**Kick-off: elbow rehabilitation machine for rental**

Our customer rents rehabilitation equipment to clinics and to patients at home. They want a continuous passive motion machine for the elbow, on a wheeled stand of adjustable height. It slowly bends and straightens the arm after surgery. Units change hands every few weeks. They travel in vans, get knocked, and are wiped with disinfectant between patients.

What it must do:
- Move the elbow from 0 to 90 degrees at up to 4.3 degrees a second, with 15 N m continuously and 20 N m at peak.
- Also assist the patient, or work against a set resistance of about 2 to 5 N m.
- Carry 5 kg on the forearm support. The hand grip takes 60 N, the upper arm support 150 N.
- Hold the arm still when power fails. The patient's free hand can stop it at any time, and only a deliberate restart sets it going again.
- Fit adults whose elbow-to-grip distance runs over some 80 mm around 340 mm.
- Adjust in height by at least 200 mm, taking in elbow heights of 800 to 950 mm, and tilt to suit the patient's posture.
- Let whatever touches skin come off for washing without tools.

Limits:
- At most 25 kg, so that one driver can load it.
- The base passes a 610 mm clear door opening, however its castors stand.
- 220 V, at most 60 W, through the fleet's detachable IEC mains lead.
- IEC 60601-1, including no tipping on a 5 degree slope in use.

We expect 300 a year. Factory cost should stay under €1,900, and all tooling together under €30,000.

We saw, bend, laser-cut, fold, turn, mill, grind, weld and coat in-house. Suppliers nearby cast, forge, extrude, mould and thermoform, cut gears, and make upholstery and electronics.

**Design reasoning**

## What the arm asks of the elbow

Five kilograms 180 mm from the elbow needs 5 × 9.81 × 0.18 = 8.8 N m. Of the rated 15 N m, 6 remain for the frame's own weight and a stiff joint. At rest the patient can add 60 N on the grip with the frame at its longest: 8.8 + 60 × 0.387 = 32 N m to hold, plus the frame's own weight. At 4.3 degrees a second, 20 N m is only 1.5 W. The drive needs ratio, not power.

## The main choices

| Choice | Taken | Alternative | Why it loses |
|---|---|---|---|
| Elbow drive | Motor lengthwise, through a worm | Gearmotor in line with the elbow | 117 mm of motor beside a 42 mm gearbox makes 159 mm, against a 126 mm wide head. It also needs a brake |
| Height | Hand-set column with a gas spring | Electric lifting column | A second drive, and its cost, for something set once per patient |
| Tilt locks | Radial teeth | Plain friction discs | 1.9 kN × 0.15 × 16 mm = 4.6 N m; 71 is needed |
| Housing | Thermoformed halves | Injection-moulded halves | Two large moulds would take most of the tooling budget |

A white head of 277 × 126 × 138 mm stands on the column. The arm lies beside it, in a frame 130 mm between tube axes, so no shaft runs across the patient's elbow.

## Driving slowly, and holding without power

A bought 24 V gearmotor gives 2 N m at 30 rpm. A single-start worm and a 40-tooth wheel turn that into 4.5 degrees a second. With friction of 0.08 the worm is about 46% efficient, so 20 N m asks 20 / (40 × 0.46) = 1.1 N m of the motor. The board limits the current to 0.64 A, meant for about 20 N m; the torque is to be measured.

The worm's lead angle is 4.3 degrees. It locks itself as long as friction stays above 0.07, which replaces a brake. The 0.08 above leaves little to spare, so the stop relay also shorts the motor as it drops out, to slow any slip. At 20 N m the wheel pushes the worm endways with 20 / 0.03 = 670 N, so the worm runs in two angular contact bearings. The motor rises 4 degrees to clear the tapering floor.

The 15 mm output shaft runs in two 6202 bearings. The 12 mm core beside its keyways sees 94 MPa of shear at 32 N m; 304 yields at about 118. The frame's weight and the keyways' notches have to be added to that sum before release.

A self-locking drive can't feel the patient. For assistance and resistance, two shear gauges on the shaft, between gearbox and arm, therefore read the torque. They face each other, so bending cancels. A potentiometer reads the angle. Switches cut the drive about 2 degrees past each end, and a pin in the gearbox cover's slot stops the arm at about 6.

## Tilts that hold on teeth

Two crossed knuckles give pitch (hub end 15 degrees down to 30 up) and roll (30 each way). With the hub end fully down, the three arm loads and about 14 N m of the head's own put 60 × 0.566 + 150 × 0.04 + 49 × 0.357 + 14 = 71 N m on the pitch joint. On teeth at 16 mm mean radius that is 4.4 kN. Less friction of 0.15, it parts the faces with 4.4 × tan 21.5° = 1.7 kN. An M8 knob turned to 3 N m pulls with about 1.9 kN. Sideways loads pry at the faces too: the 259 N on the arm, 160 mm out, ask another 259 × 160 / 19 = 2.2 kN at the teeth's rim, which the knob **can't give**. Both tilts need clamping levers instead, ratcheting because they can't turn full circle there, their pull worked out for each joint and then tested. Seventy-two teeth give 5 degree steps. Spring washers keep lightly loaded teeth in mesh while a knob is first eased, and a hardened dowel in a slot ends each tilt.

## A column set by hand

A 25 mm tube slides in a brass collar and on an acetal piston, over 250 mm. While the knob is loose, an 80 N gas spring inside carries most of the head's weight, and an O-ring on the piston brakes the rest. The collar's bore is relieved opposite the knob, which wedges the tube between two lands. Friction at tip and lands is at least 2 × 0.15 × 1.9 kN = 570 N, against 260 N from the three arm loads. A sideways shove at the grip turns the column: 570 N at 12.5 mm holds about 7 N m, or 13 N at 0.566 m. It needs a lock against turning, still to be worked out.

The base is 400 mm wide. With castors and brake pedals turned out it measures about 555 mm, leaving 27 mm a side at the door. A 6 mm steel plate of 3.9 kg under the deck carries the column and keeps the weight low.

## The forearm frame

Only the near tube is driven; the far one turns on a hinge plate. The 15 × 2.2 mm tube has a section modulus of 249 mm³, so 32 N m gives at most 129 MPa in bending. Tubes are bonded and pinned into their discs, so no weld sits where they bend most. The grip loop slides 100 mm, ended by pins in slots. The forearm cradle deepens toward the elbow, so that the forearm's middle line meets the axis. Cushions are held by hook-and-loop bands. The foam grip itself can only be wiped, so a coated sleeve is wrapped round it and closed with hook-and-loop tape.

## Stopping, and where the wires run

The hand switch has two normally closed contacts in series with a relay that holds itself in. A press or a pulled plug cuts the motor, whatever the controller does, until Start is pressed. A resistor in the hand switch reveals a shorted cord.

All wiring stays in the head, except for the hand switch and its cord. The shaft turns only 90 degrees, so gauge and earth leads pass to it in loose turns.

## Making 300 a year

| Pieces | Material | Process | What it asks of the shape |
|---|---|---|---|
| Base | S235 | Saw, laser, fold, weld, powder coat | Drain holes in the closed rails |
| Column tubes, side tubes | 304 | Cold-drawn, sawn | Constant sections |
| Knuckle lugs, link, saddle | 304 | Investment cast, teeth milled | Radii, stock on the teeth |
| Gearbox, motor adapter | 6061 | Milled | Both worm seats bored in one set-up |
| Cover, hub, arm discs | 6061 | Turned, then milled, broached or drilled | Round blanks |
| Output shaft | 304 | Turned, ground | Small steps for seats and seals |
| Worm | 16MnCr5 | Turned, hardened, ground | Relief beside the thread |
| Housing halves | ABS V0 | Thermoformed, routed | 3 degree draft; 5 mm sheet for a 2.6 mm wall |
| Chassis, cheeks | 5052 | Laser; the cheeks folded | Pressed-in nuts |
| Cradle, yoke, seat tray | 304 | Laser; the first two folded | Constant sheet |
| Cushions | Foam, polyurethane-coated fabric | Moulded, stretched | Rounded edges |
| Grip sleeve | Polyurethane-coated fabric | Cut, sewn | A 17 mm lap for the tape |
| Hand switch | ABS | Injection moulded | Draft; buttons on thin webs |

The hand switch earns its moulds: they are small, and the webs replace separate buttons and hinges. Motor, worm wheel, power supply, gas spring, bearings, castors and knobs are bought.

## Assembly, and getting back in

1. Weld and coat the base, and fit the castors.
2. Slide the inner tube into the column from below, bolt the column down, then fit lug, gas spring and link.
3. Build the gearbox on the bench with its motor, gauges, switches and angle sensor.
4. Bolt it through chassis, lower shell and base plate. Add supply and main board, then plug in and close the lid.
5. Join head and column; fit forearm frame, grip sleeve, seat, cushions and hand switch.

In service, four screws free the lid, which lifts with its ribbon plugged in. Supply and board each come out on a bracket held by two screws.

## Check against the brief

| Target | Verdict |
|---|---|
| 0 to 90 degrees, 4.3 a second | Met: 4.5 at 30 rpm |
| 15 N m, 20 peak | Met on paper: 1.1 of the motor's 2 N m at peak; what the 0.64 A limit lets through is to be measured |
| Assistance, resistance | To be tested: 2 N m gives only 3 MPa at the gauges |
| 5 kg on the forearm | Met for the drive, 8.8 N m; level floor only |
| 60 N grip, 150 N upper arm | Grip **missed**: about 46 N tips the stand with the head pitched fully down, and less with 5 kg on the forearm. Tube 129 MPa, tray about 60, of the 205 at which 304 yields; tilt locks **too weak** for all loads at once, and the height knob too weak to keep the column from turning; rest of the load path to be tested |
| Holds without power | To be tested with grease and vibration; if the worm slips, the motor needs a brake |
| Hand stop, deliberate restart | Provided by the relay circuit; to be tested |
| Elbow to grip | Met: 287 to 387 mm |
| Height | Met: elbow at 749 to 999 mm, head level |
| Tilt | Met: 15 down, 30 up; 30 each way |
| Washable contact parts | Met for cushions, straps and grip sleeve: they come off by hand, and the covers are polyurethane-coated fabric, as leather won't last in the wash. Hand switch **missed**: it can only be wiped, and needs a washable sleeve that opens by hand, thin enough to press its stop buttons through; to be tested |
| 25 kg | Met by estimate without the legs: budget 18.5, the pieces add up to about 21 |
| 610 mm door | Met without the legs: about 555 mm, head swivelled in line |
| 220 V, 60 W, IEC lead | Inlet met; input power to be measured |
| 5 degree slope | **Missed**: about 1.7 degrees by estimate, with 5 kg in the worst pose |
| Rest of IEC 60601-1 | Fuses **missed**: the inlet fuses only the live core; Class I asks for one in the neutral too, so a two-fuse inlet must replace it. The rest is to be tested |
| Vans, knocks, disinfectant | Not shown: drop and vibration tests are due. Some disinfectants crack ABS, so the buyer must name the fleet's, and the housing be tried in them |
| Cost and tooling | Not costed: both are to be worked out against €1,900 and €30,000; thermoformed housing and hand-set column serve them |

The door limits the base's width, and the driver's lift limits ballast. So far, 5 kg on the forearm is for a level floor only. By estimate, 46 N down on the grip can tip the stand when the head is pitched fully down, at any height. Legs must swing out from all four corners in use, and fold in for the door; their reach has to be worked out for all arm loads on 5 degrees, and their weight comes out of the 4 kg left.

If a tilt knob is undone with the arm loaded, the head rests on one 6 mm dowel. With 5 kg on the forearm it takes 14 + 49 × 0.357 = 32 N m, or 3.3 kN at 9.5 mm: by estimate about 260 MPa on its seat. That can mark the 304, so the arm comes out first. Each tilt also needs a sprung catch, toothed in the same 5 degree steps, that holds the head when only the lock is undone; its size is to be worked out. The arm frame also stays on one side of the head; it can't be changed over. With a right arm in it, the head stands between arm and body. Whether both arms fit has to be tried, and the buyer asked if they must; if they must and don't, the frame has to mount on either side.

The model below doesn't have the legs, the tilt levers, the tilt catches, the column's turning lock, the two-fuse inlet and the hand switch's washable sleeve yet. They must be in it before I release it.

design.py (build123d, millimetres) builds the pieces and their assembly, and ends with product, the parts list, where each made piece names the folder of its shop programs. Its other words: bodies: what moves as one, the first standing still; joins: how the copies of a body hold; joints: a tree, each at 0 in the pose drawn; stops: copies that meet at the end of a range; couples: gears, screws, belts and cables; followers: pushed along until they touch; cables: drawn only; order: each copy with the way it comes from, and how far; show: about six seconds of the product at work; limbs: a latch, tab or flap that bends as part of its piece; carries: the load of its use; yearly: how many are made in a year; spec: the ratings, loads, sizes and flows of such a product; drives: what moves each axis; tools: tool points with their payload. Part 1 of 4:

FILE: design.py
"""Elbow continuous passive motion machine on a wheeled, telescopic column."""

import functools
import math

from build123d import *


# ---- Standard sizes: ISO metric coarse threads, ISO 273 clearance holes, DIN 6885 keys
PITCH = {2: 0.4, 3: 0.5, 4: 0.7, 5: 0.8, 6: 1, 8: 1.25, 10: 1.5}
TAP_DRILL = {2: 1.6, 3: 2.5, 4: 3.3, 5: 4.2, 6: 5, 8: 6.8, 10: 8.5}
CLEAR = {3: 3.4, 4: 4.5, 5: 5.5, 6: 6.6, 8: 9}
KEY_W, KEY_SEAT, KEY_WAY, KEY_SHORT, KEY_WHEEL, KEY_LONG = 5, 3, 2.3, 12, 20, 25
PILOT = 2.3  # for a 2.9 tapping screw
LEAD_IN = 0.5  # chamfer on bores and shaft ends
EDGE_BREAK = 0.3  # on the deck's skirts; smaller pieces are tumbled
SLIP, TIGHT = 0.03, 0.01  # off a shaft that slides into a reamed bore; on a k6 bearing seat

# ---- Base
CASTOR_D, CASTOR_W, CASTOR_H, CASTOR_TRAIL, CASTOR_Y = 75, 25, 100, 30, 215
BASE_W, BASE_L = 400, 520
RAIL_W, RAIL_H, RAIL_WALL, RAIL_R = 30, 50, 2, 3
BOSS_D, BOSS_L, BOSS_PROUD = 20, 20, 3  # welded M10 boss for each castor stem
DECK_L, DECK_H, DECK_T, DECK_BEND = 260, 30, 2, 2
BACKING_W, BACKING_L, BACKING_T = 334, 248, 6  # carries the column from rail to rail, and keeps the weight low
DRAIN_D, DRAIN_AT = 6, (14, 0)  # vents the closed rails and the column
RAIL_X = (BASE_W - RAIL_W) / 2
RAIL_L = BASE_L - 2 * RAIL_WALL
RAIL_Z = CASTOR_H + BOSS_PROUD
DECK_W = BASE_W - 2 * RAIL_W
DECK_Z = RAIL_Z + DECK_H

# ---- Column; heights from the deck
FLANGE_D, FLANGE_H, FLANGE_NECK, FLANGE_TOP, FLANGE_EDGE = 88, 18, 58, 24, 4
FLANGE_PCD, FLANGE_TAP, FLANGE_FLOOR = 62, 10, 10  # four M8 from below
OUTER_D, OUTER_WALL, INNER_D, INNER_WALL = 40, 2, 25, 2.5  # cold-drawn tubes, ordered by their bores
COLLAR_D, COLLAR_H, COLLAR_TOP, LOCK_Z = 45, 55, 370, 345
COLLAR_SOCKET, RELIEF_D, RELIEF_SHIFT = 20, 24, 1  # the bore is relieved opposite the knob, which wedges the tube between two lands
TIP_D, TIP_L = 6, 2  # brass tip of the knob's stud
LIFT_DOWN, LIFT_UP = 35, 215  # 250 of travel; the pitch knob stays 25 above the height knob
PISTON_L, PISTON_PLAY, COLUMN_PLAY, PIN_D, PISTON_PIN_L = 60, 0.6, 0.2, 5, 8  # guide piston on the inner tube
RING, RING_GROOVE, RING_Z = (30, 3), (31, 4), 8  # an O-ring takes up the piston's play and brakes it
GAS_TUBE, GAS_ROD, GAS_STUDS = (18, 342), (8, 333), (8, 16)  # a gas spring carries the head while the knob is loose; M6 at both ends
PITCH_Z = 445
OUTER_BORE = OUTER_D - 2 * OUTER_WALL
COLLAR_Z = COLLAR_TOP - COLLAR_H
OUTER_L = COLLAR_Z + COLLAR_SOCKET - FLANGE_FLOOR
PISTON_Z = COLLAR_Z + COLLAR_SOCKET - LIFT_UP - PISTON_L

# ---- Knuckles: two crossed tilt joints
LUG_D, LUG_T, STEM_D, LINK_L, HEAD_PITCH = 38, 15, 20, 73, 5
PITCH_DOWN, PITCH_UP, TILT = 15, 30, 30  # hub end down, as far as the stand allows; hub end up; roll each way
TILT_PIN, TILT_PIN_R, TILT_PIN_SINK, TILT_SLOT = (6, 18), 9.5, 11, (6.2, 7.5)  # a hardened dowel (ISO 8734) in an arc slot ends each tilt
TILT_PIN_BORE, TILT_PIN_HOLE = TILT_PIN[0] - 0.02, TILT_PIN_SINK + 1  # reamed under size for the dowel's press fit
DISC_SPRING, DISC_SPRINGS, KNOB_WASHER, SPRING_SEAT = (8.2, 16, 0.9), 4, (8.4, 16, 1.6), (16.5, 4.4)  # 1.4 of travel keeps eased teeth in mesh
TEETH, TOOTH_ANGLE, TOOTH_TIP, TOOTH_BORE, TOOTH_FLOOR = 72, 60, 0.4, 26, 1.2  # Hirth faces, 5 degrees a step
NECK_R, RIB_W, RIB_END, CAST_R = 22, 12, 30, 0.8  # the stem is relieved this far for the other lug; a rib backs it
SHOULDER_R, SPIGOT_D, SPIGOT_L, SPIGOT_PIN, SPIGOT_TAP, PIVOT_HOLE = 30, 21, 30, 10, 10, 8.2  # spigot pinned in the inner tube's bored end
TOOTH_SLOPE = math.tan(math.radians(90 / TEETH)) / math.tan(math.radians(TOOTH_ANGLE / 2))
INNER_TOP = PITCH_Z - SHOULDER_R
INNER_L = INNER_TOP - LIFT_DOWN
INNER_PINS = (PISTON_Z + PISTON_L / 2 - LIFT_DOWN, INNER_L - SPIGOT_PIN)

# ---- Head; x and z from the elbow axis
ROLL_X, ROLL_Z, ROLL_LUG_T = 130, -133, 20
SHELL_BACK, SHELL_FRONT, SHELL_W, SHELL_TOP, SHELL_DEEP = -55, 222, 126, 70, 68
CREST_X, CREST_SLOPE, BROW_R, BELLY_X, BELLY_SLOPE, BLEND_R = 25, 5.8, 42, 92, 7, 120
SHELL_EDGE, SHELL_DRAFT, SEAM = 10, 3, 0.4
SHELL_SHEET, SHELL_WALL, SHAFT_OPENING = 5, 2.6, 32  # the sheet is blown to a bubble before it is drawn down, and thins evenly
SKIM = 0.3  # floor and panel are routed to thickness, whatever forming leaves there
LAP, LAP_INSET, LAP_PLAY = 2.5, 1.3, 0.15  # the upper shell's rim laps over the lower's
INLET_Y, INLET_Z, INLET_CUT, INLET_WALL = -33, -30, (27.5, 47.5), 2  # IEC 60320 C14 with fuse and switch, in a routed seat
JACK_Y, JACK_Z, JACK_HOLE = -47, 18, 6.2  # socket for a 3.5 mm jack
VENT_D, VENT_AT, VENT_STEP, VENT_COUNT = 3.5, (55, 34), 8, (8, 3)  # under the supply and under the board
SPOT_D, SPOT_DEEP = 11, 0.4  # seats for the front screws and the socket's nut
POST_D, POST_SPIGOT, REAR_POST, FRONT_POST, INSERT_D, INSERT_L = 10, 7, (47.5, 45), (113, 40), 5, 8  # draw the shells together
PLATE_T, PLATE_BACK, PLATE_STEP, PLATE_W, TONGUE_W = 6, -36, 62, 108, 70
SPACER_D = 12  # metal spacers, longer than the floor is thick, take the screws' clamp through the shell
CHASSIS_SCREWS = [(14, -41), (14, 41)]
SADDLE_W, SADDLE_T, ROD_D, ROD_SPACING, ROD_RISE, CLAMP_W, CLAMP_DEEP = 40, 9, 12, 94, 9, 20, 13
SADDLE_SCREWS, BRIDGE_T, ROD_HOLE = (48, 24), 6, 12.1  # four M6 into the base plate; drilled for cold-drawn bar
FLOOR_Z = SHELL_WALL - SHELL_DEEP
PLATE_Z = -SHELL_DEEP - PLATE_T
SADDLE_X = ROLL_X - STEM_D / 2
ROD_Z = PLATE_Z - SADDLE_T
RODS = [(SADDLE_X - ROD_SPACING / 2, ROD_Z), (SADDLE_X + ROD_SPACING / 2, ROD_Z + ROD_RISE)]

# ---- Control panel; x down the slope from the crest
OVERLAY_X, OVERLAY_L, OVERLAY_W, OVERLAY_T = 84, 142, 102, 0.3
ADHESIVE = 0.12  # film under the overlay
WINDOW_AT, WINDOW, WINDOW_R = (50, -9), (38, 56), 2
LENS, LENS_T = (44, 62), 1  # bonded into a rebate, and lapped all round by the overlay
MODE_KEYS = [(32, 35), (54, 35), (92, -35), (92, -12), (92, 11)]
ARROW_KEYS = [(111, -29), (111, 0), (130, -33), (130, 4)]
START_KEY = (127, 35)
DOME_D, DOME_TOP, DOME_H = 14, 11, 0.6  # the keys are embossed in the overlay
KEY_HOLE, TACT_H, TACT_D, TACT_TRAVEL = 14, 9, 3.5, 0.25  # 6 x 6 tactile switch under each key
PANEL_FRAME_X, PANEL_FRAME, PANEL_GAP, STUB_D = 94, (164, 101), 6, 7  # cemented under the panel; carries its board and the posts
PANEL_PINS, PANEL_PIN = [(90, -45.5), (130, 45.5)], (3, 8)  # place that frame
PANEL_BOARD_X, PANEL_BOARD, PCB_T = 84, (132, 79), 1.6
PANEL_STUBS = [(22, 24), (78, -29), (74, 34), (108, 24), (145, -24), (145, 24)]
KEYS = [*MODE_KEYS, *ARROW_KEYS, START_KEY]

# ---- Chassis and electrics
CHASSIS_T, CHASSIS_BEND, CHASSIS_W, CHASSIS_BACK, CHASSIS_FRONT = 3, 3, 108, -42, 88
CHEEK_BACK, CHEEK_FRONT, CHEEK_LOW, CHEEK_TOP, CHEEK_FOOT = 60, 182, -43, 36, 31  # supply and board each lift out on a cheek
CHEEK_SCREWS = [(x, y) for y in (-39, 39) for x in (67, 81)]
SUPPLY, SUPPLY_AT, SUPPLY_HOLES = (99, 82, 30), (135, -3), [(-26, 0), (29, 0)]  # two M3, 55 apart
MAIN_BOARD, MAIN_AT, MAIN_HOLES, STANDOFF_L, STANDOFF_D = (92, 70), (134, -3), (84, 62), 10, 4.2
FLOOR_W, NECK_W, NECK_L = 98, 78, 16  # the floor narrows between the rear posts
EARTH_AT, BOND_AT, BOND_R = (26, -32), (-8, 41), 17.5  # earth studs for the mains and for the arm, and the arm's screw in the stop cam
SLEEVE, SLEEVE_AT, CLIP_W, CLIP_T, CLIP_REACH = (5, 6, 40), (36, -43), 9.5, 1, 10  # live and neutral pass the gearbox in a clipped sleeve
CLINCH = {4: (5.4, 7.9), 5: (6.4, 8.7)}  # press nuts: hole and body
# JST headers on the main board: series, ways, x, y. Only encoder and gauge are alike, and they have the same supply pins
HEADERS = {"Supply": ("VH", 2, 2.5, 20), "Motor": ("XH", 2, 16, 19), "Limits": ("XH", 5, -24, 29), "Hand": ("PH", 2, -6, 29), "Angle": ("XH", 3, -19, 19),
           "Encoder": ("XH", 4, 31, 19), "Gauge": ("XH", 4, -35, 19), "Ribbon": ("XH", 10, 21, 29)}
PANEL_HEADER = (130, -13)  # under the panel board
JST_PITCH, JST_TOP, JST_AMPS = {"PH": 2, "XH": 2.5, "VH": 3.96}, {"PH": 8, "XH": 10, "VH": 16.5}, {"PH": 2, "XH": 3, "VH": 10}  # top: of the plug, when mated
JST_SHROUD, JST_WALL = {"PH": (1.9, 4.5, 6), "XH": (2.4, 5.7, 7)}, 0.8  # length beyond the pitches, depth and height
VH_WAFER, VH_LOCK, VH_POST, VH_HOLE = (7.9, 8.5, 3.2), (5.5, 1.7, 9.4), (1.14, 1.14, 10.9), 1.7
VH_POSTS = [(side * JST_PITCH["VH"] / 2, 0.55) for side in (-1, 1)]
CHASSIS_Z = FLOOR_Z + CHASSIS_T

# ---- Elbow drive; y from the worm's axis
GEAR_Y, GEAR_TILT = 4, 4  # the motor rises toward the slim end of the shell
MODULE, WHEEL_TEETH, WHEEL_W, WORM_D, WORM_L, CENTRES, BACKLASH = 1.5, 40, 14, 20, 32, 40, 0.15
WHEEL_HUB, WHEEL_L = 28, 22
BOX_R, BOX_HALF, POCKET_D, POCKET_FLOOR, BOX_BOSS, BOX_BOSS_H = 42, 21, 66, -9, 44, 8
FOOT_SCREWS, FOOT_TAP = [(x, y) for x in (-15, 23) for y in (-15, 15)], 10
MAIN_BEARING, WORM_BEARING, SEAL = (15, 35, 11), (10, 26, 8), (15, 26, 7)  # 6202, 7000 and DIN 3760
COVER_T, COVER_SPIGOT, SPIGOT_PLAY, COVER_PCD, COVER_ANGLES, COVER_TAP = 13, 5, 0.1, 75, (-90, 15, 165), 10
RETAINER, RETAINER_T, RETAINER_BORE, RETAINER_HOLES, RETAINER_TAP = (40, 34), 3, 20, (30, 20), 9
WORM_NECK, WORM_END_D, WORM_END, WORM_FLAT = 14, 8, 50, 9
WORM_SHIM = 0.5  # worm and output shaft are shimmed to no end play
COUPLING_X, COUPLING_D, COUPLING_HUB, COUPLING_JAW = 41, 20, 9, 8
MOTOR_X, MOTOR_D, MOTOR_PILOT, MOTOR_PCD, MOTOR_GEAR, MOTOR_CAN, MOTOR_ENCODER = 74, 42, 25, 35, 46, 57, 14
ADAPTER, ADAPTER_HOLES, ADAPTER_TAP = (42, 48), (32, 40), 10  # joins motor and gearbox
ADAPTER_BORE, ADAPTER_SPIGOT, ADAPTER_SINK = 22, 3, (8, 4.5)  # its spigot enters the worm's bore and retains the bearing
STOP_R, STOP_PIN, STOP_SWING, STOP_DEEP, STOP_T, STOP_Y = 29, 8, 102, 8, 10, 39  # hard stops 6 degrees past each end
CAM_BASE, CAM_TOP, CAM_DWELL, CAM_RAMP = 15, 19.1, 7, 14  # the lobe presses each roller to 13 from the switch's holes
SWITCH_ANGLE, SWITCH_R, SWITCH_SHIFT = 61, 32.1, 7  # switches that open at 14.5 +- 0.8 trip about 2 degrees past each end
SWITCH_HOLES, SWITCH_T, SWITCH_TAP, PLUNGER_AT = 9.5, 6.4, 5, (-2.5, 8.9)  # 20 x 10 microswitch
SENSOR_MODULE, SENSOR_TEETH, PINION_TEETH, SENSOR_W, SENSOR_Y, SENSOR_BACKLASH = 0.8, 45, 18, 6, -55, 0.08
SENSOR_HUB, SENSOR_HUB_L, PINION_HUB, PINION_HUB_L, POT_SHAFT = 31, 8, 12, 6, 6
PILLARS, PILLAR_L, PILLAR_TAP, SENSOR_PLATE_T = [(-20, 27), (20, 27)], 20, 7, 2
BEARING_SEAT = MAIN_BEARING[1]  # H7: the standing rings slide in
WORM_LEAD = math.pi * MODULE
HELIX = math.degrees(math.atan(MODULE / WORM_D))
POT_Z = SENSOR_MODULE * (SENSOR_TEETH + PINION_TEETH) / 2
ADAPTER_L = MOTOR_X - BOX_R

# ---- Output shaft and hubs; y from the middle of the head
SHAFT_D, SHAFT_NEAR, SHAFT_TAP = 15, -90, 13
SHAFT_FAR, SHAFT_COLLAR = 99, 20
GAUGE_Y, GAUGE_L, GAUGE_W = 54.5, 6, 6  # two shear rosettes face each other across the shaft, and cancel its bending
KEY_SEATS = [(-66, KEY_SHORT), (8, KEY_WHEEL), (44.5, KEY_SHORT), (71.5, KEY_LONG)]
HUB_Y, HUB_D, HUB_L, NOSE_D, NOSE_L, FACE_T, FACE_DISH = 58, 62, 21, 30, 6.5, 4, 38
HUB_SCREW_Z, HUB_THREAD = 13, 10  # its set screw is reached from below, outside the housing

# ---- Forearm frame; lengths from the elbow axis
FLEXION, ELBOW_RANGE = 52, 90
FRAME_Y, FRAME_W, DISC_D, DISC_T = 160, 130, 60, 18
TUBE_D, TUBE_WALL, TUBE_END = 15, 2.2, 275  # cold-drawn, ordered by its bore; the near tube alone carries the drive's torque
TUBE_ROOT, TUBE_SOCKET, TUBE_PIN_R, TUBE_PIN = 14, 15.05, 21, (3, 18)  # each tube is bonded and pinned in its disc, with no weld where it bends most
LOOP_D, LOOP_END, LOOP_BEND = 10, 437, 15
LEG_END, SLIDE, SLIDE_PIN, SLIDE_PIN_D = 140, 50, 148, 3  # 100 of travel, ended by pins in slots
BLOCK_AT, BLOCK, BLOCK_LIP = 216, (22, 14, 11), 3
SWIVEL_D, SWIVEL_L, SWIVEL_INSET = 20, 22, 9
SWIVEL_SEAT, SHOULDER_D, SHOULDER_L, WASHER_T, WAVE_GAP = 5, 8, 8, 1.6, 0.8  # ISO 7379 shoulder screw
YOKE_T, YOKE_BEND, YOKE_TOP, YOKE_W, YOKE_EYE, YOKE_FLAT = 4, 4, 72, 16, 24, 20
GRIP_AT, GRIP_DROP, GRIP_D, GRIP_L = 337, 16, 26, 92
GRIP_BAR, GRIP_TAP, GRIP_LAP = 14, 12, 70  # the grip's sleeve laps over itself by so many degrees
NEAR_Y, FAR_Y = FRAME_Y - FRAME_W / 2, FRAME_Y + FRAME_W / 2
YOKE_AT = LOOP_END - SWIVEL_INSET - WASHER_T - YOKE_T / 2

# ---- Cushions and straps; heights from the tray's underside
CUSHION_L, CUSHION_W, CUSHION_H, CUSHION_MID, CUSHION_CORNER, CUSHION_EDGE = 182, 144, 21, 15, 16, 9
TROUGH_FLAT, TROUGH_R, CUSHION_AT = 50, 120, 180
SKIN_T, TRAY_T, TRAY_SCREWS = 1, 1.5, [(-30, 0), (30, 0)]
TRAY_HOLE, TRAY_HOLE_STEP = 32, (42, 76)  # lighten the trays
STRAP_W, STRAP_T, STRAP_BEND, BAND_W, BAND_AT = 85, 2, 2, 36, (102, 246)
SEAT_BAND_W, SEAT_BAND_X = 25, 62  # hold the seat's cushion on its tray
# The straps are 390 and 490 long, and lie with their ends tucked in
FOREARM_STRAP = [(-50, 50), (53, 50), (53, 43), (11, 1), (-11, 1), (-56, 44), (-56, 52.5), (76, 52.5)]
UPPER_STRAP = [(-14, 46.5), (10, 61.5), (40, 36), (44, 23.5), (-46, 23.5), (-46, 30.7), (12, 67), (48, 36), (54, 20.5), (25, 16), (-25, 16), (-54, 20.5), (-54, 29),
               (13.7, 70.4)]

# ---- Forearm cradle; x toward the elbow, heights from the tubes' axes
CRADLE_L, CRADLE_T, CRADLE_LIP, CRADLE_FLANK = 182, 1.5, 2, 50  # it hangs between the tubes
CRADLE_DEEP, CRADLE_SLOPE = 26, 8  # and deepens toward the elbow, so that the forearm's middle line meets the axis
PAD_T, PAD_TOP, PAD_HOLLOW, PAD_EDGE, PAD_CORNER = 10, 23, 25, 7, 9
BAND_TOP, BAND_SLINGS = 14, [(28, 21), (35, 41)]  # slope and depth at which each band passes under the cradle

# ---- Upper arm seat
SEAT_X, SEAT_Z, UPPER_STRAP_X, ROD_NEAR = 132, -47, 178, (-64, -20)
CARRIER_T, CARRIER_TAP, OUTRIGGER_T, OUTRIGGER_W, ROD_TAP = 20, 9, 6, 22, 10
GUIDE_L, GUIDE_D, GUIDE_PLAY, CARRIER_EYE = 80, 20, 0.2, 14  # an acetal sleeve guides the seat on the long rod; the short rod only bears it
OUTRIGGER_Y = FAR_Y + DISC_T / 2 + 1
SEAT_SLIDE = [-26.5, OUTRIGGER_Y - CUSHION_W / 2 - FRAME_Y]  # along the rods, from the housing to the outrigger

# ---- Hand switch: length from the cord's end, half width, height
PENDANT_ROWS = [(0, 23, 17), (8, 25.5, 20.5), (22, 27, 25), (40, 28.5, 29.5), (58, 29, 31), (76, 28, 29), (92, 24.5, 24), (104, 19, 17.5), (112, 12.5, 11.5), (117, 6, 7)]
BUTTON_L, BUTTON_Z, SLIT, CORD_D, CORD_Z, CORD_DROP, PLUG_L = 52, 12, 1, 3, 7, 223, 28
COIL_TOP, COIL_L, COIL_R, COIL_TURNS = 38, 110, 5, 22
PENDANT_WALL, SOLE_T, DRAFT, PENDANT_SCREWS = 2, 2.5, 1, [(62, 0, 17), (96, 0, 8)]
PENDANT_SWITCH, PENDANT_RIB, SWITCH_PILOT = (25, 10), 14, 1.8
BUTTON_HINGE, BUTTON_WEB, BUTTON_CUT = 9, 0.9, 2.4  # width, thickness and length of the web that each button bends at
BUTTON_GAP, BUTTON_SWING = 1.6, 2.6  # room under the buttons; degrees
ANCHOR_X, ANCHOR_L = 2.5, 2.5  # a tie round the cord takes its pull behind the wall
RESISTOR, RESISTOR_OUT = (0.6, 2.4, 6.3), 5  # wire, body and length; in series with the buttons, so that a shorted cord is noticed
PENDANT_L = PENDANT_ROWS[-1][0]

BOTTOM = (Align.CENTER, Align.CENTER, Align.MIN)
TOP = (Align.CENTER, Align.CENTER, Align.MAX)
TO_X, TO_BACK, TO_Y, TO_NEAR, DOWN = Rot(0, 90, 0), Rot(0, -90, 0), Rot(-90, 0, 0), Rot(90, 0, 0), Rot(180, 0, 0)  # turn +z that way

# Planes of the shell and the gearbox, from the elbow axis, and of the cradle
CREST = Pos(CREST_X, 0, SHELL_TOP) * Rot(0, CREST_SLOPE, 0)
BELLY = Pos(BELLY_X, 0, -SHELL_DEEP) * Rot(0, -BELLY_SLOPE, 0)
INLET_SEAT = Pos(SHELL_BACK, INLET_Y, 0) * Rot(0, -SHELL_DRAFT, 0) * Pos(0, 0, INLET_Z) * TO_BACK * Rot(0, 0, 90)
JACK_SEAT = Pos(SHELL_BACK, JACK_Y, 0) * Rot(0, SHELL_DRAFT, 0) * Pos(0, 0, JACK_Z) * TO_BACK * Rot(0, 0, 90)
BOX_FOOT = Rot(0, GEAR_TILT, 0) * Pos(0, 0, CHASSIS_Z)
CRADLE_FLOOR = Pos(0, 0, -CRADLE_DEEP) * Rot(0, CRADLE_SLOPE, 0)


# ======== Features that many pieces share


def polar(radius, angle):
    return radius * math.cos(math.radians(angle)), radius * math.sin(math.radians(angle))


def grid(across, along):
    return [(i * across / 2, j * along / 2) for i in (-1, 1) for j in (-1, 1)]


def from_below(places, z):
    return [Pos(x, y, z) * DOWN for x, y in places]


def drill_depth(size, depth):
    """How deep the tap drill goes under a blind thread."""
    return depth + 2.5 * PITCH[size]


def tapped_hole(size, depth):
    """A blind thread down from each current location, with the drilled room under it."""
    Cylinder(size / 2, depth, align=TOP, mode=Mode.SUBTRACT)
    Cylinder(TAP_DRILL[size] / 2, drill_depth(size, depth), align=TOP, mode=Mode.SUBTRACT)


def keyway():
    """DIN 6885 keyway along +x of a hub's bore."""
    Box(SHAFT_D / 2 + KEY_WAY, KEY_W, 200, align=(Align.MIN, Align.CENTER, Align.CENTER), mode=Mode.SUBTRACT)


def rims(part, diameter, *heights):
    """The circles of that diameter about z, at these heights."""
    return [e for e in part.edges().filter_by(GeomType.CIRCLE) if abs(2 * e.radius - diameter) < 1e-3 and any((e.arc_center - Vector(0, 0, z)).length < 1e-3
        for z in heights)]


def bent_strip(path, thickness, radius):
    """Section of bent sheet or webbing in the XZ plane: path holds the corners of its middle line, radius is the inner one."""
    corners = [Vector(corner) for corner in path]
    lefts = [Vector(0, 0, 1).cross(b - a).normalized() for a, b in zip(corners, corners[1:])]
    mitres = [(a + b) * thickness / 2 / (1 + a.dot(b)) for a, b in zip([lefts[0], *lefts], [*lefts, lefts[-1]])]
    right, left = ([corner + mitre * side for corner, mitre in zip(corners, mitres)] for side in (-1, 1))
    with BuildSketch(Plane.XZ) as section:
        Polygon(*right, *reversed(left), align=None)
        for k, (before, after) in enumerate(zip(lefts, lefts[1:]), 1):
            inner, outer = (left, right) if before.cross(after).Z > 0 else (right, left)
            fillet(section.vertices().sort_by_distance(inner[k])[0], radius)
            fillet(section.vertices().sort_by_distance(outer[k])[0], radius + thickness)
    return section.sketch


def gear_outline(module, teeth, backlash, addendum=1):
    """Involute teeth of 20 degrees, the first on +x."""
    pitch = module * teeth / 2
    base, root, tip = pitch * math.cos(math.radians(20)), pitch - 1.25 * module, pitch + addendum * module
    involute = lambda r: math.degrees(math.tan(a := math.acos(min(base / r, 1))) - a)
    half = lambda r: 90 / teeth - math.degrees(backlash / 2 / pitch) + involute(pitch) - involute(r)
    radii = (max(base, root), pitch, tip)
    with BuildSketch() as outline:
        with BuildLine():
            for angle in (360 * k / teeth for k in range(teeth)):
                for side in (-1, 1):
                    ThreePointArc(*[polar(r, angle + side * half(r)) for r in radii])
                    if base > root:
                        Line(polar(root, angle + side * half(root)), polar(base, angle + side * half(base)))
                Line(polar(tip, angle - half(tip)), polar(tip, angle + half(tip)))
                Line(polar(root, angle + half(root)), polar(root, angle + 360 / teeth - half(root)))
        make_face()
    return outline.sketch


# ======== Base


def make_rail():
    with BuildPart() as rail:
        with BuildSketch(Plane.XZ):
            RectangleRounded(RAIL_W, RAIL_H, RAIL_R)
            RectangleRounded(RAIL_W - 2 * RAIL_WALL, RAIL_H - 2 * RAIL_WALL, RAIL_R - RAIL_WALL, mode=Mode.SUBTRACT)
        extrude(amount=RAIL_L / 2, both=True)
        with Locations(*[(0, side * CASTOR_Y, -RAIL_H / 2) for side in (-1, 1)]):
            Cylinder(BOSS_D / 2, RAIL_WALL, align=BOTTOM, mode=Mode.SUBTRACT)
        with Locations((0, 0, -RAIL_H / 2)):
            Cylinder(DRAIN_D / 2, RAIL_WALL, align=BOTTOM, mode=Mode.SUBTRACT)
    return rail.part


def make_rail_cap():
    with BuildPart() as cap:
        with BuildSketch():
            RectangleRounded(RAIL_W, RAIL_H, RAIL_R)
        extrude(amount=RAIL_WALL)
    return cap.part


def make_castor_boss():
    with BuildPart() as boss:
        Cylinder(BOSS_D / 2 - 0.1, BOSS_L, align=BOTTOM)
        chamfer(boss.edges().filter_by(GeomType.CIRCLE), LEAD_IN)
        Hole(10 / 2)
    return boss.part


DECK_PATH = [(-(DECK_L - DECK_T) / 2, -DECK_H), (-(DECK_L - DECK_T) / 2, -DECK_T / 2), ((DECK_L - DECK_T) / 2, -DECK_T / 2), ((DECK_L - DECK_T) / 2, -DECK_H)]


def column_holes():
    with PolarLocations(FLANGE_PCD / 2, 4, 45):
        Hole(CLEAR[8] / 2)
    Hole(CLEAR[6] / 2)
    with Locations(DRAIN_AT):
        Hole(DRAIN_D / 2)


def make_deck():
    with BuildPart() as deck:
        extrude(bent_strip(DECK_PATH, DECK_T, DECK_BEND), amount=DECK_W / 2, both=True)
        column_holes()
    return deck.part


def make_backing_plate():
    with BuildPart() as plate:
        with BuildSketch():
            RectangleRounded(BACKING_W, BACKING_L, 10)
        extrude(amount=BACKING_T)
        column_holes()
    return plate.part


# ======== Column


def make_flange():
    with BuildPart() as flange:
        Cylinder(FLANGE_D / 2, FLANGE_H, align=BOTTOM)
        Cylinder(FLANGE_NECK / 2, FLANGE_TOP, align=BOTTOM)
        fillet(rims(flange, FLANGE_D, FLANGE_H) + rims(flange, FLANGE_NECK, FLANGE_TOP), FLANGE_EDGE)
        with Locations((0, 0, FLANGE_TOP)):
            CounterBoreHole(OUTER_BORE / 2, OUTER_D / 2 + 0.05, FLANGE_TOP - FLANGE_FLOOR)
        chamfer(rims(flange, FLANGE_D, 0) + rims(flange, OUTER_BORE, 0), LEAD_IN)
        with Locations(DOWN), PolarLocations(FLANGE_PCD / 2, 4, 45):
            tapped_hole(8, FLANGE_TAP)
    return flange.part


def make_outer_tube():
    with BuildPart() as tube:
        Cylinder(OUTER_D / 2, OUTER_L, align=BOTTOM)
        Hole(OUTER_BORE / 2)
    return tube.part


def make_collar():
    with BuildPart() as collar:
        Cylinder(COLLAR_D / 2, COLLAR_H, align=BOTTOM)
        chamfer(collar.edges().filter_by(GeomType.CIRCLE), 1)
        Hole((INNER_D + COLUMN_PLAY) / 2)
        Cylinder(OUTER_D / 2 + 0.05, COLLAR_SOCKET, align=BOTTOM, mode=Mode.SUBTRACT)
        chamfer(rims(collar, INNER_D + COLUMN_PLAY, COLLAR_SOCKET) + rims(collar, OUTER_D + 0.1, 0), LEAD_IN)
        with Locations((0, RELIEF_SHIFT)):
            Hole(RELIEF_D / 2)
        with Locations(Pos(0, 0, LOCK_Z - COLLAR_Z) * TO_NEAR):
            Cylinder(8 / 2, COLLAR_D, align=BOTTOM, mode=Mode.SUBTRACT)
    return collar.part


def make_inner_tube():
    with BuildPart() as tube:
        Cylinder(INNER_D / 2, INNER_L, align=BOTTOM)
        with Locations((0, 0, INNER_L)):
            CounterBoreHole(INNER_D / 2 - INNER_WALL, SPIGOT_D / 2, SPIGOT_L + 1)
        with Locations(*[Pos(0, 0, z) * TO_Y for z in INNER_PINS]):
            Hole(PIN_D / 2)
    return tube.part


def make_piston():
    with BuildPart() as piston:
        Cylinder((OUTER_BORE - PISTON_PLAY) / 2, PISTON_L, align=BOTTOM)
        Hole((INNER_D + COLUMN_PLAY) / 2)
        chamfer(piston.edges().filter_by(GeomType.CIRCLE), LEAD_IN)
        with BuildSketch(Plane.XZ), Locations((RING_GROOVE[0] / 2, RING_Z)):
            Rectangle(RING[1], RING_GROOVE[1], align=(Align.MIN, Align.CENTER))
        revolve(axis=Axis.Z, mode=Mode.SUBTRACT)
        with Locations(Pos(0, 0, PISTON_L / 2) * TO_Y):
            Hole(PIN_D / 2)
    return piston.part


# ======== Knuckles. A lug's teeth look along its +z, and its stem leaves along its +x.

COLUMN_LUG = Location(Plane((0, 0, 0), x_dir=(0, 0, -1), z_dir=(0, -1, 0)))
PITCH_LUG = Location(Plane((0, 0, 0), x_dir=(0, 0, 1), z_dir=(0, 1, 0)))
ROLL_LUG = Location(Plane((0, 0, LINK_L), x_dir=(0, 0, -1), z_dir=(-1, 0, 0)))
SADDLE_LUG = Location(Plane((0, 0, 0), x_dir=(0, 0, 1), z_dir=(1, 0, 0)))
HALF_TOOTH = 180 / TEETH


def cast_lug(thickness, stem, length, stock, behind=0):
    """Disc and stem as cast, with stock on the teeth; the stem's axis lies so far behind them."""
    with BuildPart() as lug:
        with Locations(Pos(TOOTH_BORE / 2 - 3, 0, -behind) * TO_X):
            Cylinder(stem / 2, length - TOOTH_BORE / 2 + 3, align=BOTTOM)
        with Locations((0, 0, -TOOTH_FLOOR)):
            Box(2 * NECK_R, LUG_D, LUG_D, align=BOTTOM, mode=Mode.SUBTRACT)
        with Locations((0, 0, -thickness)):
            Cylinder(LUG_D / 2, thickness + TOOTH_TIP + stock, align=BOTTOM)
        fillet(lug.edges(Select.NEW), CAST_R)
        if not behind:
            with BuildSketch(Plane.XZ):
                Polygon((0, 1 - thickness), (LUG_D / 2, 1 - thickness), (RIB_END, 3 - stem / 2), (0, 3 - stem / 2), align=None)
            extrude(amount=RIB_W / 2, both=True)
    return lug.part


@functools.cache
def tooth_cuts(hole, phase):
    """What is milled out of a lug: the pivot hole, the recess and the radial grooves."""
    with BuildPart() as groove:
        for r in (TOOTH_BORE / 2 - 0.5, LUG_D / 2 + 0.5):
            half = (TOOTH_TIP + 0.05 + TOOTH_SLOPE * r) * math.tan(math.radians(TOOTH_ANGLE / 2))
            with BuildSketch(Plane.YZ.offset(r)):
                Polygon((0, -TOOTH_SLOPE * r), (half, TOOTH_TIP + 0.05), (-half, TOOTH_TIP + 0.05), align=None)
        loft(ruled=True)
    with BuildPart() as cuts:
        Cylinder(hole / 2, 2.2 * ROLL_LUG_T)
        with Locations((0, 0, -TOOTH_FLOOR)):
            Cylinder(TOOTH_BORE / 2, 3, align=BOTTOM)
        with PolarLocations(0, TEETH, phase):
            add(groove.part)
    return cuts.part


def tilt_pin_hole():
    with Locations((-TILT_PIN_R, 0)):
        Cylinder(TILT_PIN_BORE / 2, TILT_PIN_HOLE, align=TOP, mode=Mode.SUBTRACT)


def tilt_slot(start, end):
    """The other lug's pin meets its ends at these angles."""
    play = math.degrees((TILT_SLOT[0] - TILT_PIN[0]) / 2 / TILT_PIN_R)
    with BuildSketch() as slot:
        SlotArc(CenterArc((0, 0), TILT_PIN_R, start + play, end - start - 2 * play, mode=Mode.PRIVATE), TILT_SLOT[0])
    return slot.sketch


def knob_side(lug, thickness, slot):
    """The lug that the knob draws has the slot, and a seat for the disc springs in its back."""
    extrude(lug * slot, amount=-TILT_SLOT[1], mode=Mode.SUBTRACT)
    with Locations(lug * Pos(0, 0, -thickness)):
        Cylinder(SPRING_SEAT[0] / 2, SPRING_SEAT[1], align=BOTTOM, mode=Mode.SUBTRACT)


def column_lug_casting(stock=0):
    with BuildPart() as lug:
        with Locations(COLUMN_LUG):
            add(cast_lug(LUG_T, INNER_D, SHOULDER_R + stock, stock))
        with Locations((0, 0, -SHOULDER_R)):
            Cylinder((SPIGOT_D - SLIP) / 2 + stock, SPIGOT_L, align=TOP)
    return lug.part


def make_column_lug():
    with BuildPart() as lug:
        add(column_lug_casting())
        chamfer(lug.edges().sort_by(Axis.Z)[0], 1)
        with Locations(COLUMN_LUG):
            add(tooth_cuts(8, 0), mode=Mode.SUBTRACT)
            tilt_pin_hole()
        with Locations(Pos(0, 0, -SHOULDER_R - SPIGOT_PIN) * TO_Y):
            Hole(PIN_D / 2)
        with Locations(Pos(0, 0, -SHOULDER_R - SPIGOT_L) * DOWN):
            tapped_hole(6, SPIGOT_TAP)
    return lug.part


def link_casting(stock=0):
    with BuildPart() as link:
        with Locations(PITCH_LUG, ROLL_LUG):
            add(cast_lug(LUG_T, STEM_D, LINK_L / 2, stock))
    return link.part


def make_link():
    with BuildPart() as link:
        add(link_casting())
        with Locations(PITCH_LUG):
            add(tooth_cuts(PIVOT_HOLE, HALF_TOOTH), mode=Mode.SUBTRACT)
        knob_side(PITCH_LUG, LUG_T, tilt_slot(-PITCH_UP, PITCH_DOWN))
        with Locations(ROLL_LUG):
            add(tooth_cuts(8, 0), mode=Mode.SUBTRACT)
            tilt_pin_hole()
    return link.part


SADDLE_TOP = Pos(SADDLE_X - ROLL_X, 0, PLATE_Z - ROLL_Z)
CLAMPS = [Pos(x - ROLL_X, 0, z - ROLL_Z) for x, z in RODS]


def saddle_casting(stock=0):
    with BuildPart() as saddle:
        with Locations(SADDLE_TOP):
            Box(ROD_SPACING, SADDLE_W, BRIDGE_T, align=TOP)
        with Locations(*CLAMPS), Locations((0, 0, SADDLE_T)):
            Box(CLAMP_W, SADDLE_W, SADDLE_T + CLAMP_DEEP, align=TOP)
        fillet(saddle.edges().filter_by(Axis.Y).filter_by_position(Axis.Z, 0, PLATE_Z - BRIDGE_T - ROLL_Z + 0.1), 1.4)
        with Locations(SADDLE_LUG):
            add(cast_lug(ROLL_LUG_T + 1, STEM_D, PLATE_Z - ROLL_Z - 1, stock, behind=STEM_D / 2))
        fillet(saddle.edges(Select.NEW), 3 * CAST_R)
    return saddle.part


def make_saddle():
    with BuildPart() as saddle:
        add(saddle_casting())
        with Locations(SADDLE_LUG):
            add(tooth_cuts(PIVOT_HOLE, HALF_TOOTH), mode=Mode.SUBTRACT)
        knob_side(SADDLE_LUG, ROLL_LUG_T + 1, tilt_slot(-TILT, TILT))
        with Locations(SADDLE_TOP), Locations(*grid(*SADDLE_SCREWS)):
            Hole(CLEAR[6] / 2, BRIDGE_T + 1)
        with Locations(*CLAMPS):
            Cylinder(6 / 2, CLAMP_DEEP + 1, align=TOP, mode=Mode.SUBTRACT)
            with Locations(TO_Y):
                Hole(ROD_HOLE / 2)
    return saddle.part


# ======== Housing


@functools.cache
def shell_body(upper, inset=0, skirt=0):
    """One half of the housing as a solid, rim on z = 0 and crown up; inset gives the room inside, skirt what is added under the rim."""
    high, kink, slope = (SHELL_TOP, CREST_X, CREST_SLOPE) if upper else (SHELL_DEEP, BELLY_X, BELLY_SLOPE)
    lean, fall = math.tan(math.radians(SHELL_DRAFT)), math.tan(math.radians(slope))
    back, front, half, high = SHELL_BACK + inset, SHELL_FRONT - inset, SHELL_W / 2 - inset, high - inset
    kink -= inset * fall / 2
    low = (high - (front - kink) * fall) / (1 - lean * fall)
    with BuildPart() as body:
        with BuildSketch(Plane.XZ) as side:
            Polygon((back - skirt * lean, -skirt), (front + skirt * lean, -skirt), (front - low * lean, low), (kink, high), (back + high * lean, high), align=None)
            fillet(side.vertices().sort_by_distance((kink, high))[0], BLEND_R - inset)
            if upper:
                fillet(side.vertices().sort_by_distance((back, high))[0], BROW_R - inset)
        extrude(amount=SHELL_W, both=True)
        with BuildSketch(Plane.YZ), Locations((0, -skirt)):
            Trapezoid(2 * (half + skirt * lean), 2 * high, 90 - SHELL_DRAFT, align=(Align.CENTER, Align.MIN))
        extrude(amount=2 * SHELL_FRONT, both=True, mode=Mode.INTERSECT)
        sharp = [e for e in body.edges() if e.center().Z > 1 and (abs(e.center().Y) > 1 or e.center().X > front - 10 or (e.center().X < back + 10 and not upper))]
        fillet(sharp, SHELL_EDGE - inset)
    return body.part


def rim_outline(inset):
    with BuildSketch() as outline, Locations(((SHELL_BACK + SHELL_FRONT) / 2, 0)):
        RectangleRounded(SHELL_FRONT - SHELL_BACK - 2 * inset, SHELL_W - 2 * inset, SHELL_EDGE - inset)
    return outline.sketch


def half_shell(upper):
    """The upper rim is rebated inside, and stands on a tongue of the lower."""
    skirt = 0 if upper else LAP
    with BuildPart() as shell:
        add(shell_body(upper, 0, skirt))
        add(shell_body(upper, SHELL_WALL, skirt), mode=Mode.SUBTRACT)
        if upper:
            split(bisect_by=Plane.XY.offset(SEAM / 2))
            extrude(rim_outline(LAP_INSET - LAP_PLAY), amount=LAP, mode=Mode.SUBTRACT)
        else:
            extrude(Pos(0, 0, SEAM / 2) * (rim_outline(-1) - rim_outline(LAP_INSET)), amount=2 * LAP, dir=(0, 0, -1), mode=Mode.SUBTRACT)
        with Locations(TO_Y):
            Hole(SHAFT_OPENING / 2)
    return shell.part


# Routed in the panel: middle, size, corner radius and depth
PANEL_SEATS = {"seat for the overlay": ((OVERLAY_X, 0), (OVERLAY_L + 0.6, OVERLAY_W + 0.6), 4.3, SKIM),
               "rebate for the lens": (WINDOW_AT, (LENS[0] + 0.4, LENS[1] + 0.4), WINDOW_R, SKIM + LENS_T),
               "window": (WINDOW_AT, WINDOW, WINDOW_R, SHELL_WALL + 1)}


def make_upper_shell():
    with BuildPart() as shell:
        add(half_shell(True))
        for middle, size, radius, depth in PANEL_SEATS.values():
            with BuildSketch(Plane(CREST)), Locations(middle):
                RectangleRounded(*size, radius)
            extrude(amount=depth, both=True, mode=Mode.SUBTRACT)
        for diameter, places in ((KEY_HOLE, KEYS), (PANEL_PIN[0], PANEL_PINS)):
            with Locations(CREST), Locations(*places):
                Hole(diameter / 2, 2 * SHELL_WALL)
        with Locations(JACK_SEAT):
            Hole(JACK_HOLE / 2, 2 * SHELL_WALL)
            Cylinder(SPOT_D / 2, 2 * SPOT_DEEP, mode=Mode.SUBTRACT)
    return shell.part


GEARBOX_SCREWS = [(x, y + GEAR_Y) for x, y in FOOT_SCREWS]
REAR_POSTS = [(REAR_POST[0], side * REAR_POST[1]) for side in (-1, 1)]
FRONT_POSTS = [(FRONT_POST[0], side * FRONT_POST[1]) for side in (-1, 1)]
SPACERS = GEARBOX_SCREWS + CHASSIS_SCREWS
SHELL_HOLES = [(SPACER_D + 0.5, SPACERS), (9, CHEEK_SCREWS), (POST_D + 0.5, REAR_POSTS)]
VENTS = [(VENT_AT[0] + VENT_STEP * (i - VENT_COUNT[0] / 2), side * VENT_AT[1] + VENT_STEP * (j - 1)) for side in (-1, 1) for i in range(VENT_COUNT[0])
    for j in range(VENT_COUNT[1])]
BELLY_HOLES = [(CLEAR[4], FRONT_POSTS), (VENT_D, VENTS)]
INLET_RECESS = (INLET_CUT[0] + 4.5, INLET_CUT[1] + 5)


def make_lower_shell():
    with BuildPart() as shell:
        with Locations(DOWN):
            add(half_shell(False))
        split(bisect_by=Plane.XY.offset(SKIM - SHELL_DEEP))
        for plane, holes in ((Pos(0, 0, -SHELL_DEEP), SHELL_HOLES), (BELLY, BELLY_HOLES)):
            for diameter, places in holes:
                with Locations(plane), Locations(*places):
                    Hole(diameter / 2, 2 * SHELL_WALL)
        with Locations(BELLY), Locations(*FRONT_POSTS):
            Cylinder(SPOT_D / 2, 2 * SPOT_DEEP, mode=Mode.SUBTRACT)
        for size, depth in ((INLET_RECESS, SHELL_WALL - INLET_WALL), (INLET_CUT, 2 * SHELL_WALL)):
            with BuildSketch(Plane(INLET_SEAT)):
                RectangleRounded(*size, 2)
            extrude(amount=depth, both=True, mode=Mode.SUBTRACT)
    return shell.part


PANEL_BACK = CREST * Pos(0, 0, -SHELL_WALL - PANEL_GAP)  # the underside of the panel's frame
POST_FEET = [*(Pos(x, y, -SHELL_DEEP) for x, y in REAR_POSTS), *(BELLY * Pos(x, y, SHELL_WALL) for x, y in FRONT_POSTS)]


def post_length(foot):
    """From its foot to the shoulder, whose edge meets the panel's frame."""
    roof = Plane(foot.inverse() * PANEL_BACK)
    return round((roof.origin.dot(roof.z_dir) - abs(roof.z_dir.X) * POST_D / 2) / roof.z_dir.Z - 0.05, 1)


POST_SOCKETS = [PANEL_BACK.inverse() * foot * Pos(0, 0, post_length(foot)) for foot in POST_FEET]


def post(foot):
    length = post_length(foot)
    with BuildPart() as rod:
        Cylinder(POST_D / 2, length, align=BOTTOM)
        Cylinder(POST_SPIGOT / 2 - 0.05, length + PANEL_GAP, align=BOTTOM)
        chamfer(rod.edges().sort_by(Axis.Z)[-1], LEAD_IN)
        chamfer(rims(rod, POST_D, 0), LEAD_IN)
        Cylinder(INSERT_D / 2, 2 * INSERT_L, align=BOTTOM, mode=Mode.SUBTRACT)
    return rod.part


def make_rear_post():
    return post(POST_FEET[0])


def make_front_post():
    return post(POST_FEET[2])


def panel_frame_outline():
    """A ring round the panel's board, with a lug for each of its screws."""
    with BuildSketch() as outline:
        with Locations((PANEL_FRAME_X, 0)):
            RectangleRounded(*PANEL_FRAME, 4)
        with Locations((PANEL_BOARD_X, 0)):
            RectangleRounded(PANEL_BOARD[0] + 2, PANEL_BOARD[1] + 2, 2, mode=Mode.SUBTRACT)
        for x, y in PANEL_STUBS:
            at_end = abs(x - PANEL_BOARD_X) > PANEL_BOARD[0] / 2 - 10
            root = (PANEL_BOARD_X + math.copysign(PANEL_BOARD[0] / 2 + 2, x - PANEL_BOARD_X), y) if at_end else (x, math.copysign(PANEL_BOARD[1] / 2 + 2, y))
            SlotCenterPoint((Vector(x, y) + Vector(root)) / 2, (x, y), STUB_D)
    return outline.sketch


def make_panel_frame():
    with BuildPart() as frame:
        extrude(panel_frame_outline(), amount=PANEL_GAP)
        for diameter, places in ((PILOT, PANEL_STUBS), (PANEL_PIN[0], PANEL_PINS), (POST_SPIGOT, POST_SOCKETS)):
            with Locations(*places):
                Hole(diameter / 2, 2 * PANEL_GAP)
    return frame.part


def overlay_outline():
    with BuildSketch() as outline:
        with Locations((OVERLAY_X, 0)):
            RectangleRounded(OVERLAY_L, OVERLAY_W, 4)
        with Locations(WINDOW_AT):
            RectangleRounded(*WINDOW, WINDOW_R, mode=Mode.SUBTRACT)
    return outline.sketch


def domes(height, mode=Mode.ADD):
    with Locations(*[(x, y, height) for x, y in KEYS]):
        Cone(DOME_D / 2, DOME_TOP / 2, DOME_H, align=BOTTOM, mode=mode)


def make_overlay():
    """One closed film over all the keys."""
    with BuildPart() as overlay:
        extrude(overlay_outline(), amount=OVERLAY_T)
        domes(OVERLAY_T)
        domes(0, Mode.SUBTRACT)
    return overlay.part


def make_lens():
    with BuildPart() as lens:
        with BuildSketch():
            RectangleRounded(*LENS, WINDOW_R)
        extrude(amount=LENS_T)
    return lens.part


def make_panel_board():
    with BuildPart() as board:
        with BuildSketch():
            with Locations((PANEL_BOARD_X, 0)):
                RectangleRounded(*PANEL_BOARD, 2)
            with Locations(*PANEL_STUBS):
                Circle(3.2 / 2, mode=Mode.SUBTRACT)
        extrude(amount=PCB_T)
    return board.part


def make_main_board():
    with BuildPart() as board:
        with BuildSketch():
            RectangleRounded(*MAIN_BOARD, 2)
            with Locations(*grid(*MAIN_HOLES)):
                Circle(3.2 / 2, mode=Mode.SUBTRACT)
            with Locations(HEADERS["Supply"][2:]), Locations(*VH_POSTS):
                Circle(VH_HOLE / 2, mode=Mode.SUBTRACT)
        extrude(amount=PCB_T)
    return board.part


SADDLE_TAPS = [(SADDLE_X + x, y) for x, y in grid(*SADDLE_SCREWS)]


def make_base_plate():
    with BuildPart() as plate:
        with BuildSketch() as outline:
            with Locations((PLATE_BACK, 0)):
                Rectangle(PLATE_STEP - PLATE_BACK, PLATE_W, align=(Align.MIN, Align.CENTER))
                Rectangle(RODS[1][0] - CLAMP_W / 2 - 2 - PLATE_BACK, TONGUE_W, align=(Align.MIN, Align.CENTER))
            fillet(outline.vertices(), 6)
        extrude(amount=PLATE_T)
        for diameter, places in ((CLEAR[6], GEARBOX_SCREWS), (CLEAR[4], REAR_POSTS), (CLEAR[5], CHASSIS_SCREWS), (6, SADDLE_TAPS)):
            with Locations(*places):
                Hole(diameter / 2)
    return plate.part


def make_shell_spacer():
    with BuildPart() as spacer:
        Cylinder(SPACER_D / 2, SHELL_WALL, align=BOTTOM)
        Hole(CLEAR[6] / 2)
    return spacer.part


PRESSED_IN = [(CLINCH[5][0], CHASSIS_SCREWS), (CLINCH[4][0], CHEEK_SCREWS), (4, [EARTH_AT, BOND_AT])]


def make_chassis():
    with BuildPart() as chassis:
        with BuildSketch() as floor:
            with Locations((CHASSIS_BACK, 0)):
                Rectangle(CHASSIS_FRONT - CHASSIS_BACK, FLOOR_W, align=(Align.MIN, Align.CENTER))
            with Locations(*[(x, math.copysign(FLOOR_W / 2, y)) for x, y in REAR_POSTS]):
                Rectangle(NECK_L, FLOOR_W - NECK_W, mode=Mode.SUBTRACT)
            fillet(floor.vertices(), 4)
        extrude(amount=CHASSIS_T)
        for diameter, places in ((CLEAR[6], GEARBOX_SCREWS), *PRESSED_IN):
            with Locations(*places):
                Hole(diameter / 2)
    return chassis.part


CHEEK_TURN = Rot(0, 0, -90)  # the cheeks are drawn with their bends along y
STANDOFFS = [(MAIN_AT[0] + x, MAIN_AT[1] + z) for x, z in grid(*MAIN_HOLES)]


def cheek_path(side):
    wall, foot = -side * (CHASSIS_W - CHASSIS_T) / 2, CHASSIS_Z + CHASSIS_T / 2
    return [(-side * CHEEK_FOOT, foot), (wall, foot), (wall, CHEEK_TOP)][::-side]


def cheek_seat(side, x, z):
    return CHEEK_TURN.inverse() * Pos(x, side * CHASSIS_W / 2, z) * Rot(-90 * side, 0, 0)

def cheek(side, diameter, holes):
    """An angle bracket on that side of y = 0, screwed to the chassis from above."""
    with BuildPart() as bracket:
        extrude(bent_strip(cheek_path(side), CHASSIS_T, CHASSIS_BEND), amount=CHEEK_FRONT, both=True)
        with BuildSketch(Plane.YZ) as outline:
            Polygon((CHEEK_BACK, FLOOR_Z), (CHASSIS_FRONT, FLOOR_Z), (CHASSIS_FRONT, CHEEK_LOW), (CHEEK_FRONT, CHEEK_LOW), (CHEEK_FRONT, CHEEK_TOP),
                    (CHEEK_BACK, CHEEK_TOP), align=None)
            fillet(outline.vertices().filter_by_position(Axis.Y, CHEEK_LOW, CHEEK_TOP), 4)
        extrude(amount=CHASSIS_W, both=True, mode=Mode.INTERSECT)
        with Locations(CHEEK_TURN.inverse() * Pos(0, 0, CHASSIS_Z)), Locations(*CHEEK_SCREWS):
            Hole(CLEAR[4] / 2, CHASSIS_T)
        with Locations(*[cheek_seat(side, x, z) for x, z in holes]):
            Hole(diameter / 2, CHASSIS_T)
    return bracket.part


def make_supply_cheek():
    return cheek(-1, CLEAR[3], [(SUPPLY_AT[0] - x, SUPPLY_AT[1] + y) for x, y in SUPPLY_HOLES])


def make_board_cheek():
    return cheek(1, STANDOFF_D, STANDOFFS)


# ======== Elbow drive

COVER_SCREWS = [polar(COVER_PCD / 2, angle) for angle in COVER_ANGLES]
WORM_ENDS = [Pos(side * BOX_R, 0, -CENTRES) * turn * Rot(0, 0, 90) for side, turn in ((-1, TO_BACK), (1, TO_X))]
END_TAPS = [(RETAINER_HOLES, RETAINER_TAP), (ADAPTER_HOLES, ADAPTER_TAP)]
SIDE_TAPS = [*PILLARS, (SLEEVE_AT[0], SLEEVE_AT[1] + CLIP_REACH)]


def make_gearbox():
    with BuildPart() as box:
        with BuildSketch(Plane.XZ):
            Circle(BOX_R)
            Rectangle(2 * BOX_R, 2 * BOX_R, align=(Align.CENTER, Align.MAX))
        extrude(amount=BOX_HALF, both=True)
        split(bisect_by=Plane(BOX_FOOT))
        with Locations(TO_NEAR):
            Cylinder(BOX_BOSS / 2, BOX_HALF + BOX_BOSS_H, align=BOTTOM)
        with Locations(Pos(0, BOX_HALF, 0) * TO_Y):
            CounterBoreHole(SEAL[1] / 2, BEARING_SEAT / 2, 2 * BOX_HALF)
            Cylinder(POCKET_D / 2, BOX_HALF - POCKET_FLOOR, align=TOP, mode=Mode.SUBTRACT)
            with Locations(*COVER_SCREWS):
                tapped_hole(4, COVER_TAP)
        with Locations(WORM_ENDS[0]):
            Hole(WORM_BEARING[1] / 2)
        mouths = [e for e in box.edges().filter_by(GeomType.CIRCLE) if abs(e.arc_center.X) > BOX_R - 1 or (e.radius,
            round(e.arc_center.Y)) in ((SEAL[1] / 2, -BOX_HALF - BOX_BOSS_H), (BEARING_SEAT / 2, POCKET_FLOOR), (POCKET_D / 2, BOX_HALF))]
        chamfer(mouths, LEAD_IN)
        for end, (holes, depth) in zip(WORM_ENDS, END_TAPS):
            with Locations(end), Locations(*grid(*holes)):
                tapped_hole(4, depth)
        with Locations(*[Pos(x, -BOX_HALF, z) * TO_NEAR for x, z in SIDE_TAPS]):
            tapped_hole(3, PILLAR_TAP)
        with Locations(BOX_FOOT), Locations(*[Pos(x, y) * DOWN for x, y in FOOT_SCREWS]):
            tapped_hole(6, FOOT_TAP)
    return box.part


LIMIT_SWITCHES = [Rot(0, 0, side * SWITCH_ANGLE) * Pos(-SWITCH_SHIFT, -SWITCH_R) for side in (-1, 1)]
SWITCH_SCREWS = [seat * Pos(side * SWITCH_HOLES / 2, 0) for seat in LIMIT_SWITCHES for side in (-1, 1)]


def make_gearbox_cover():
    with BuildPart() as cover:
        Cylinder(BOX_R, COVER_T, align=BOTTOM)
        Cylinder((POCKET_D - SPIGOT_PLAY) / 2, COVER_SPIGOT, align=TOP)
        with Locations(Pos(0, 0, -COVER_SPIGOT) * DOWN):
            CounterBoreHole(SEAL[1] / 2, BEARING_SEAT / 2, MAIN_BEARING[2])
        chamfer(rims(cover, POCKET_D - SPIGOT_PLAY, -COVER_SPIGOT) + rims(cover, BEARING_SEAT, -COVER_SPIGOT) + rims(cover, SEAL[1], COVER_T)
                + rims(cover, 2 * BOX_R, COVER_T), LEAD_IN)
        with Locations(*COVER_SCREWS):
            Hole(CLEAR[4] / 2)
        with BuildSketch(Plane.XY.offset(COVER_T)):  # the stop pin swings in this slot
            SlotArc(CenterArc((0, 0), STOP_R, 90 - STOP_SWING / 2, STOP_SWING, mode=Mode.PRIVATE), STOP_PIN + 0.4)
        extrude(amount=-STOP_DEEP, mode=Mode.SUBTRACT)
        with Locations((0, 0, COVER_T)), Locations(*SWITCH_SCREWS):
            tapped_hole(2, SWITCH_TAP)
    return cover.part


def make_worm_retainer():
    with BuildPart() as plate:
        with BuildSketch():
            RectangleRounded(*RETAINER, 4)
            Circle(RETAINER_BORE / 2, mode=Mode.SUBTRACT)
            with Locations(*grid(*RETAINER_HOLES)):
                Circle(CLEAR[4] / 2, mode=Mode.SUBTRACT)
        extrude(amount=RETAINER_T)
    return plate.part


WORM_TIP, WORM_ROOT = WORM_D + 2 * MODULE, WORM_D - 2.5 * MODULE
WORM_BACK, WORM_FRONT = -BOX_R, BOX_R - ADAPTER_SPIGOT  # the bearings' outer faces
WORM_SHOULDERS = (WORM_BACK + WORM_BEARING[2] + WORM_SHIM, WORM_FRONT - WORM_BEARING[2] - WORM_SHIM)


def worm_gap(diameter):
    """Width of the worm's groove at that diameter; the flanks stand at 20 degrees."""
    return WORM_LEAD / 2 + BACKLASH + (diameter - WORM_D) * math.tan(math.radians(20))


def worm_blank():
    with BuildPart() as worm:
        Cylinder(WORM_TIP / 2, WORM_L)
        for across, start, end in ((WORM_NECK, *WORM_SHOULDERS), (WORM_BEARING[0] + TIGHT, WORM_BACK, WORM_FRONT), (WORM_END_D - SLIP, 0, WORM_END)):
            with Locations((0, 0, start)):
                Cylinder(across / 2, end - start, align=BOTTOM)
        chamfer(rims(worm, WORM_TIP, -WORM_L / 2, WORM_L / 2), MODULE)
        fillet(rims(worm, WORM_NECK, -WORM_L / 2, WORM_L / 2), 0.8)
        chamfer(rims(worm, WORM_BEARING[0] + TIGHT, WORM_BACK, WORM_FRONT) + rims(worm, WORM_END_D - SLIP, WORM_END), LEAD_IN)
    return worm.part


def make_worm():
    """One start, right hand."""
    with BuildPart() as turn:
        with BuildSketch(Plane.XZ):
            Polygon(*[(d / 2, side * worm_gap(d) / 2) for d, side in ((WORM_ROOT, -1), (WORM_TIP + 1, -1), (WORM_TIP + 1, 1), (WORM_ROOT, 1))], align=None)
        sweep(path=Edge.make_helix(WORM_LEAD, WORM_LEAD, WORM_D / 2), is_frenet=True)
    with BuildPart() as worm:
        add(worm_blank(), rotation=(0, 0, 90))
        for k in range(-4, 4):
            with Locations((0, 0, k * WORM_LEAD)):
                add(turn.part, mode=Mode.SUBTRACT, clean=False)
        with Locations((WORM_END_D / 2 - 1, 0, WORM_END)):  # flat for the coupling's set screw
            Box(2, WORM_END_D, WORM_FLAT, align=(Align.MIN, Align.CENTER, Align.MAX), mode=Mode.SUBTRACT)
    return worm.part


MOTOR_TAPS = [polar(MOTOR_PCD / 2, 45 + 90 * k) for k in range(4)]
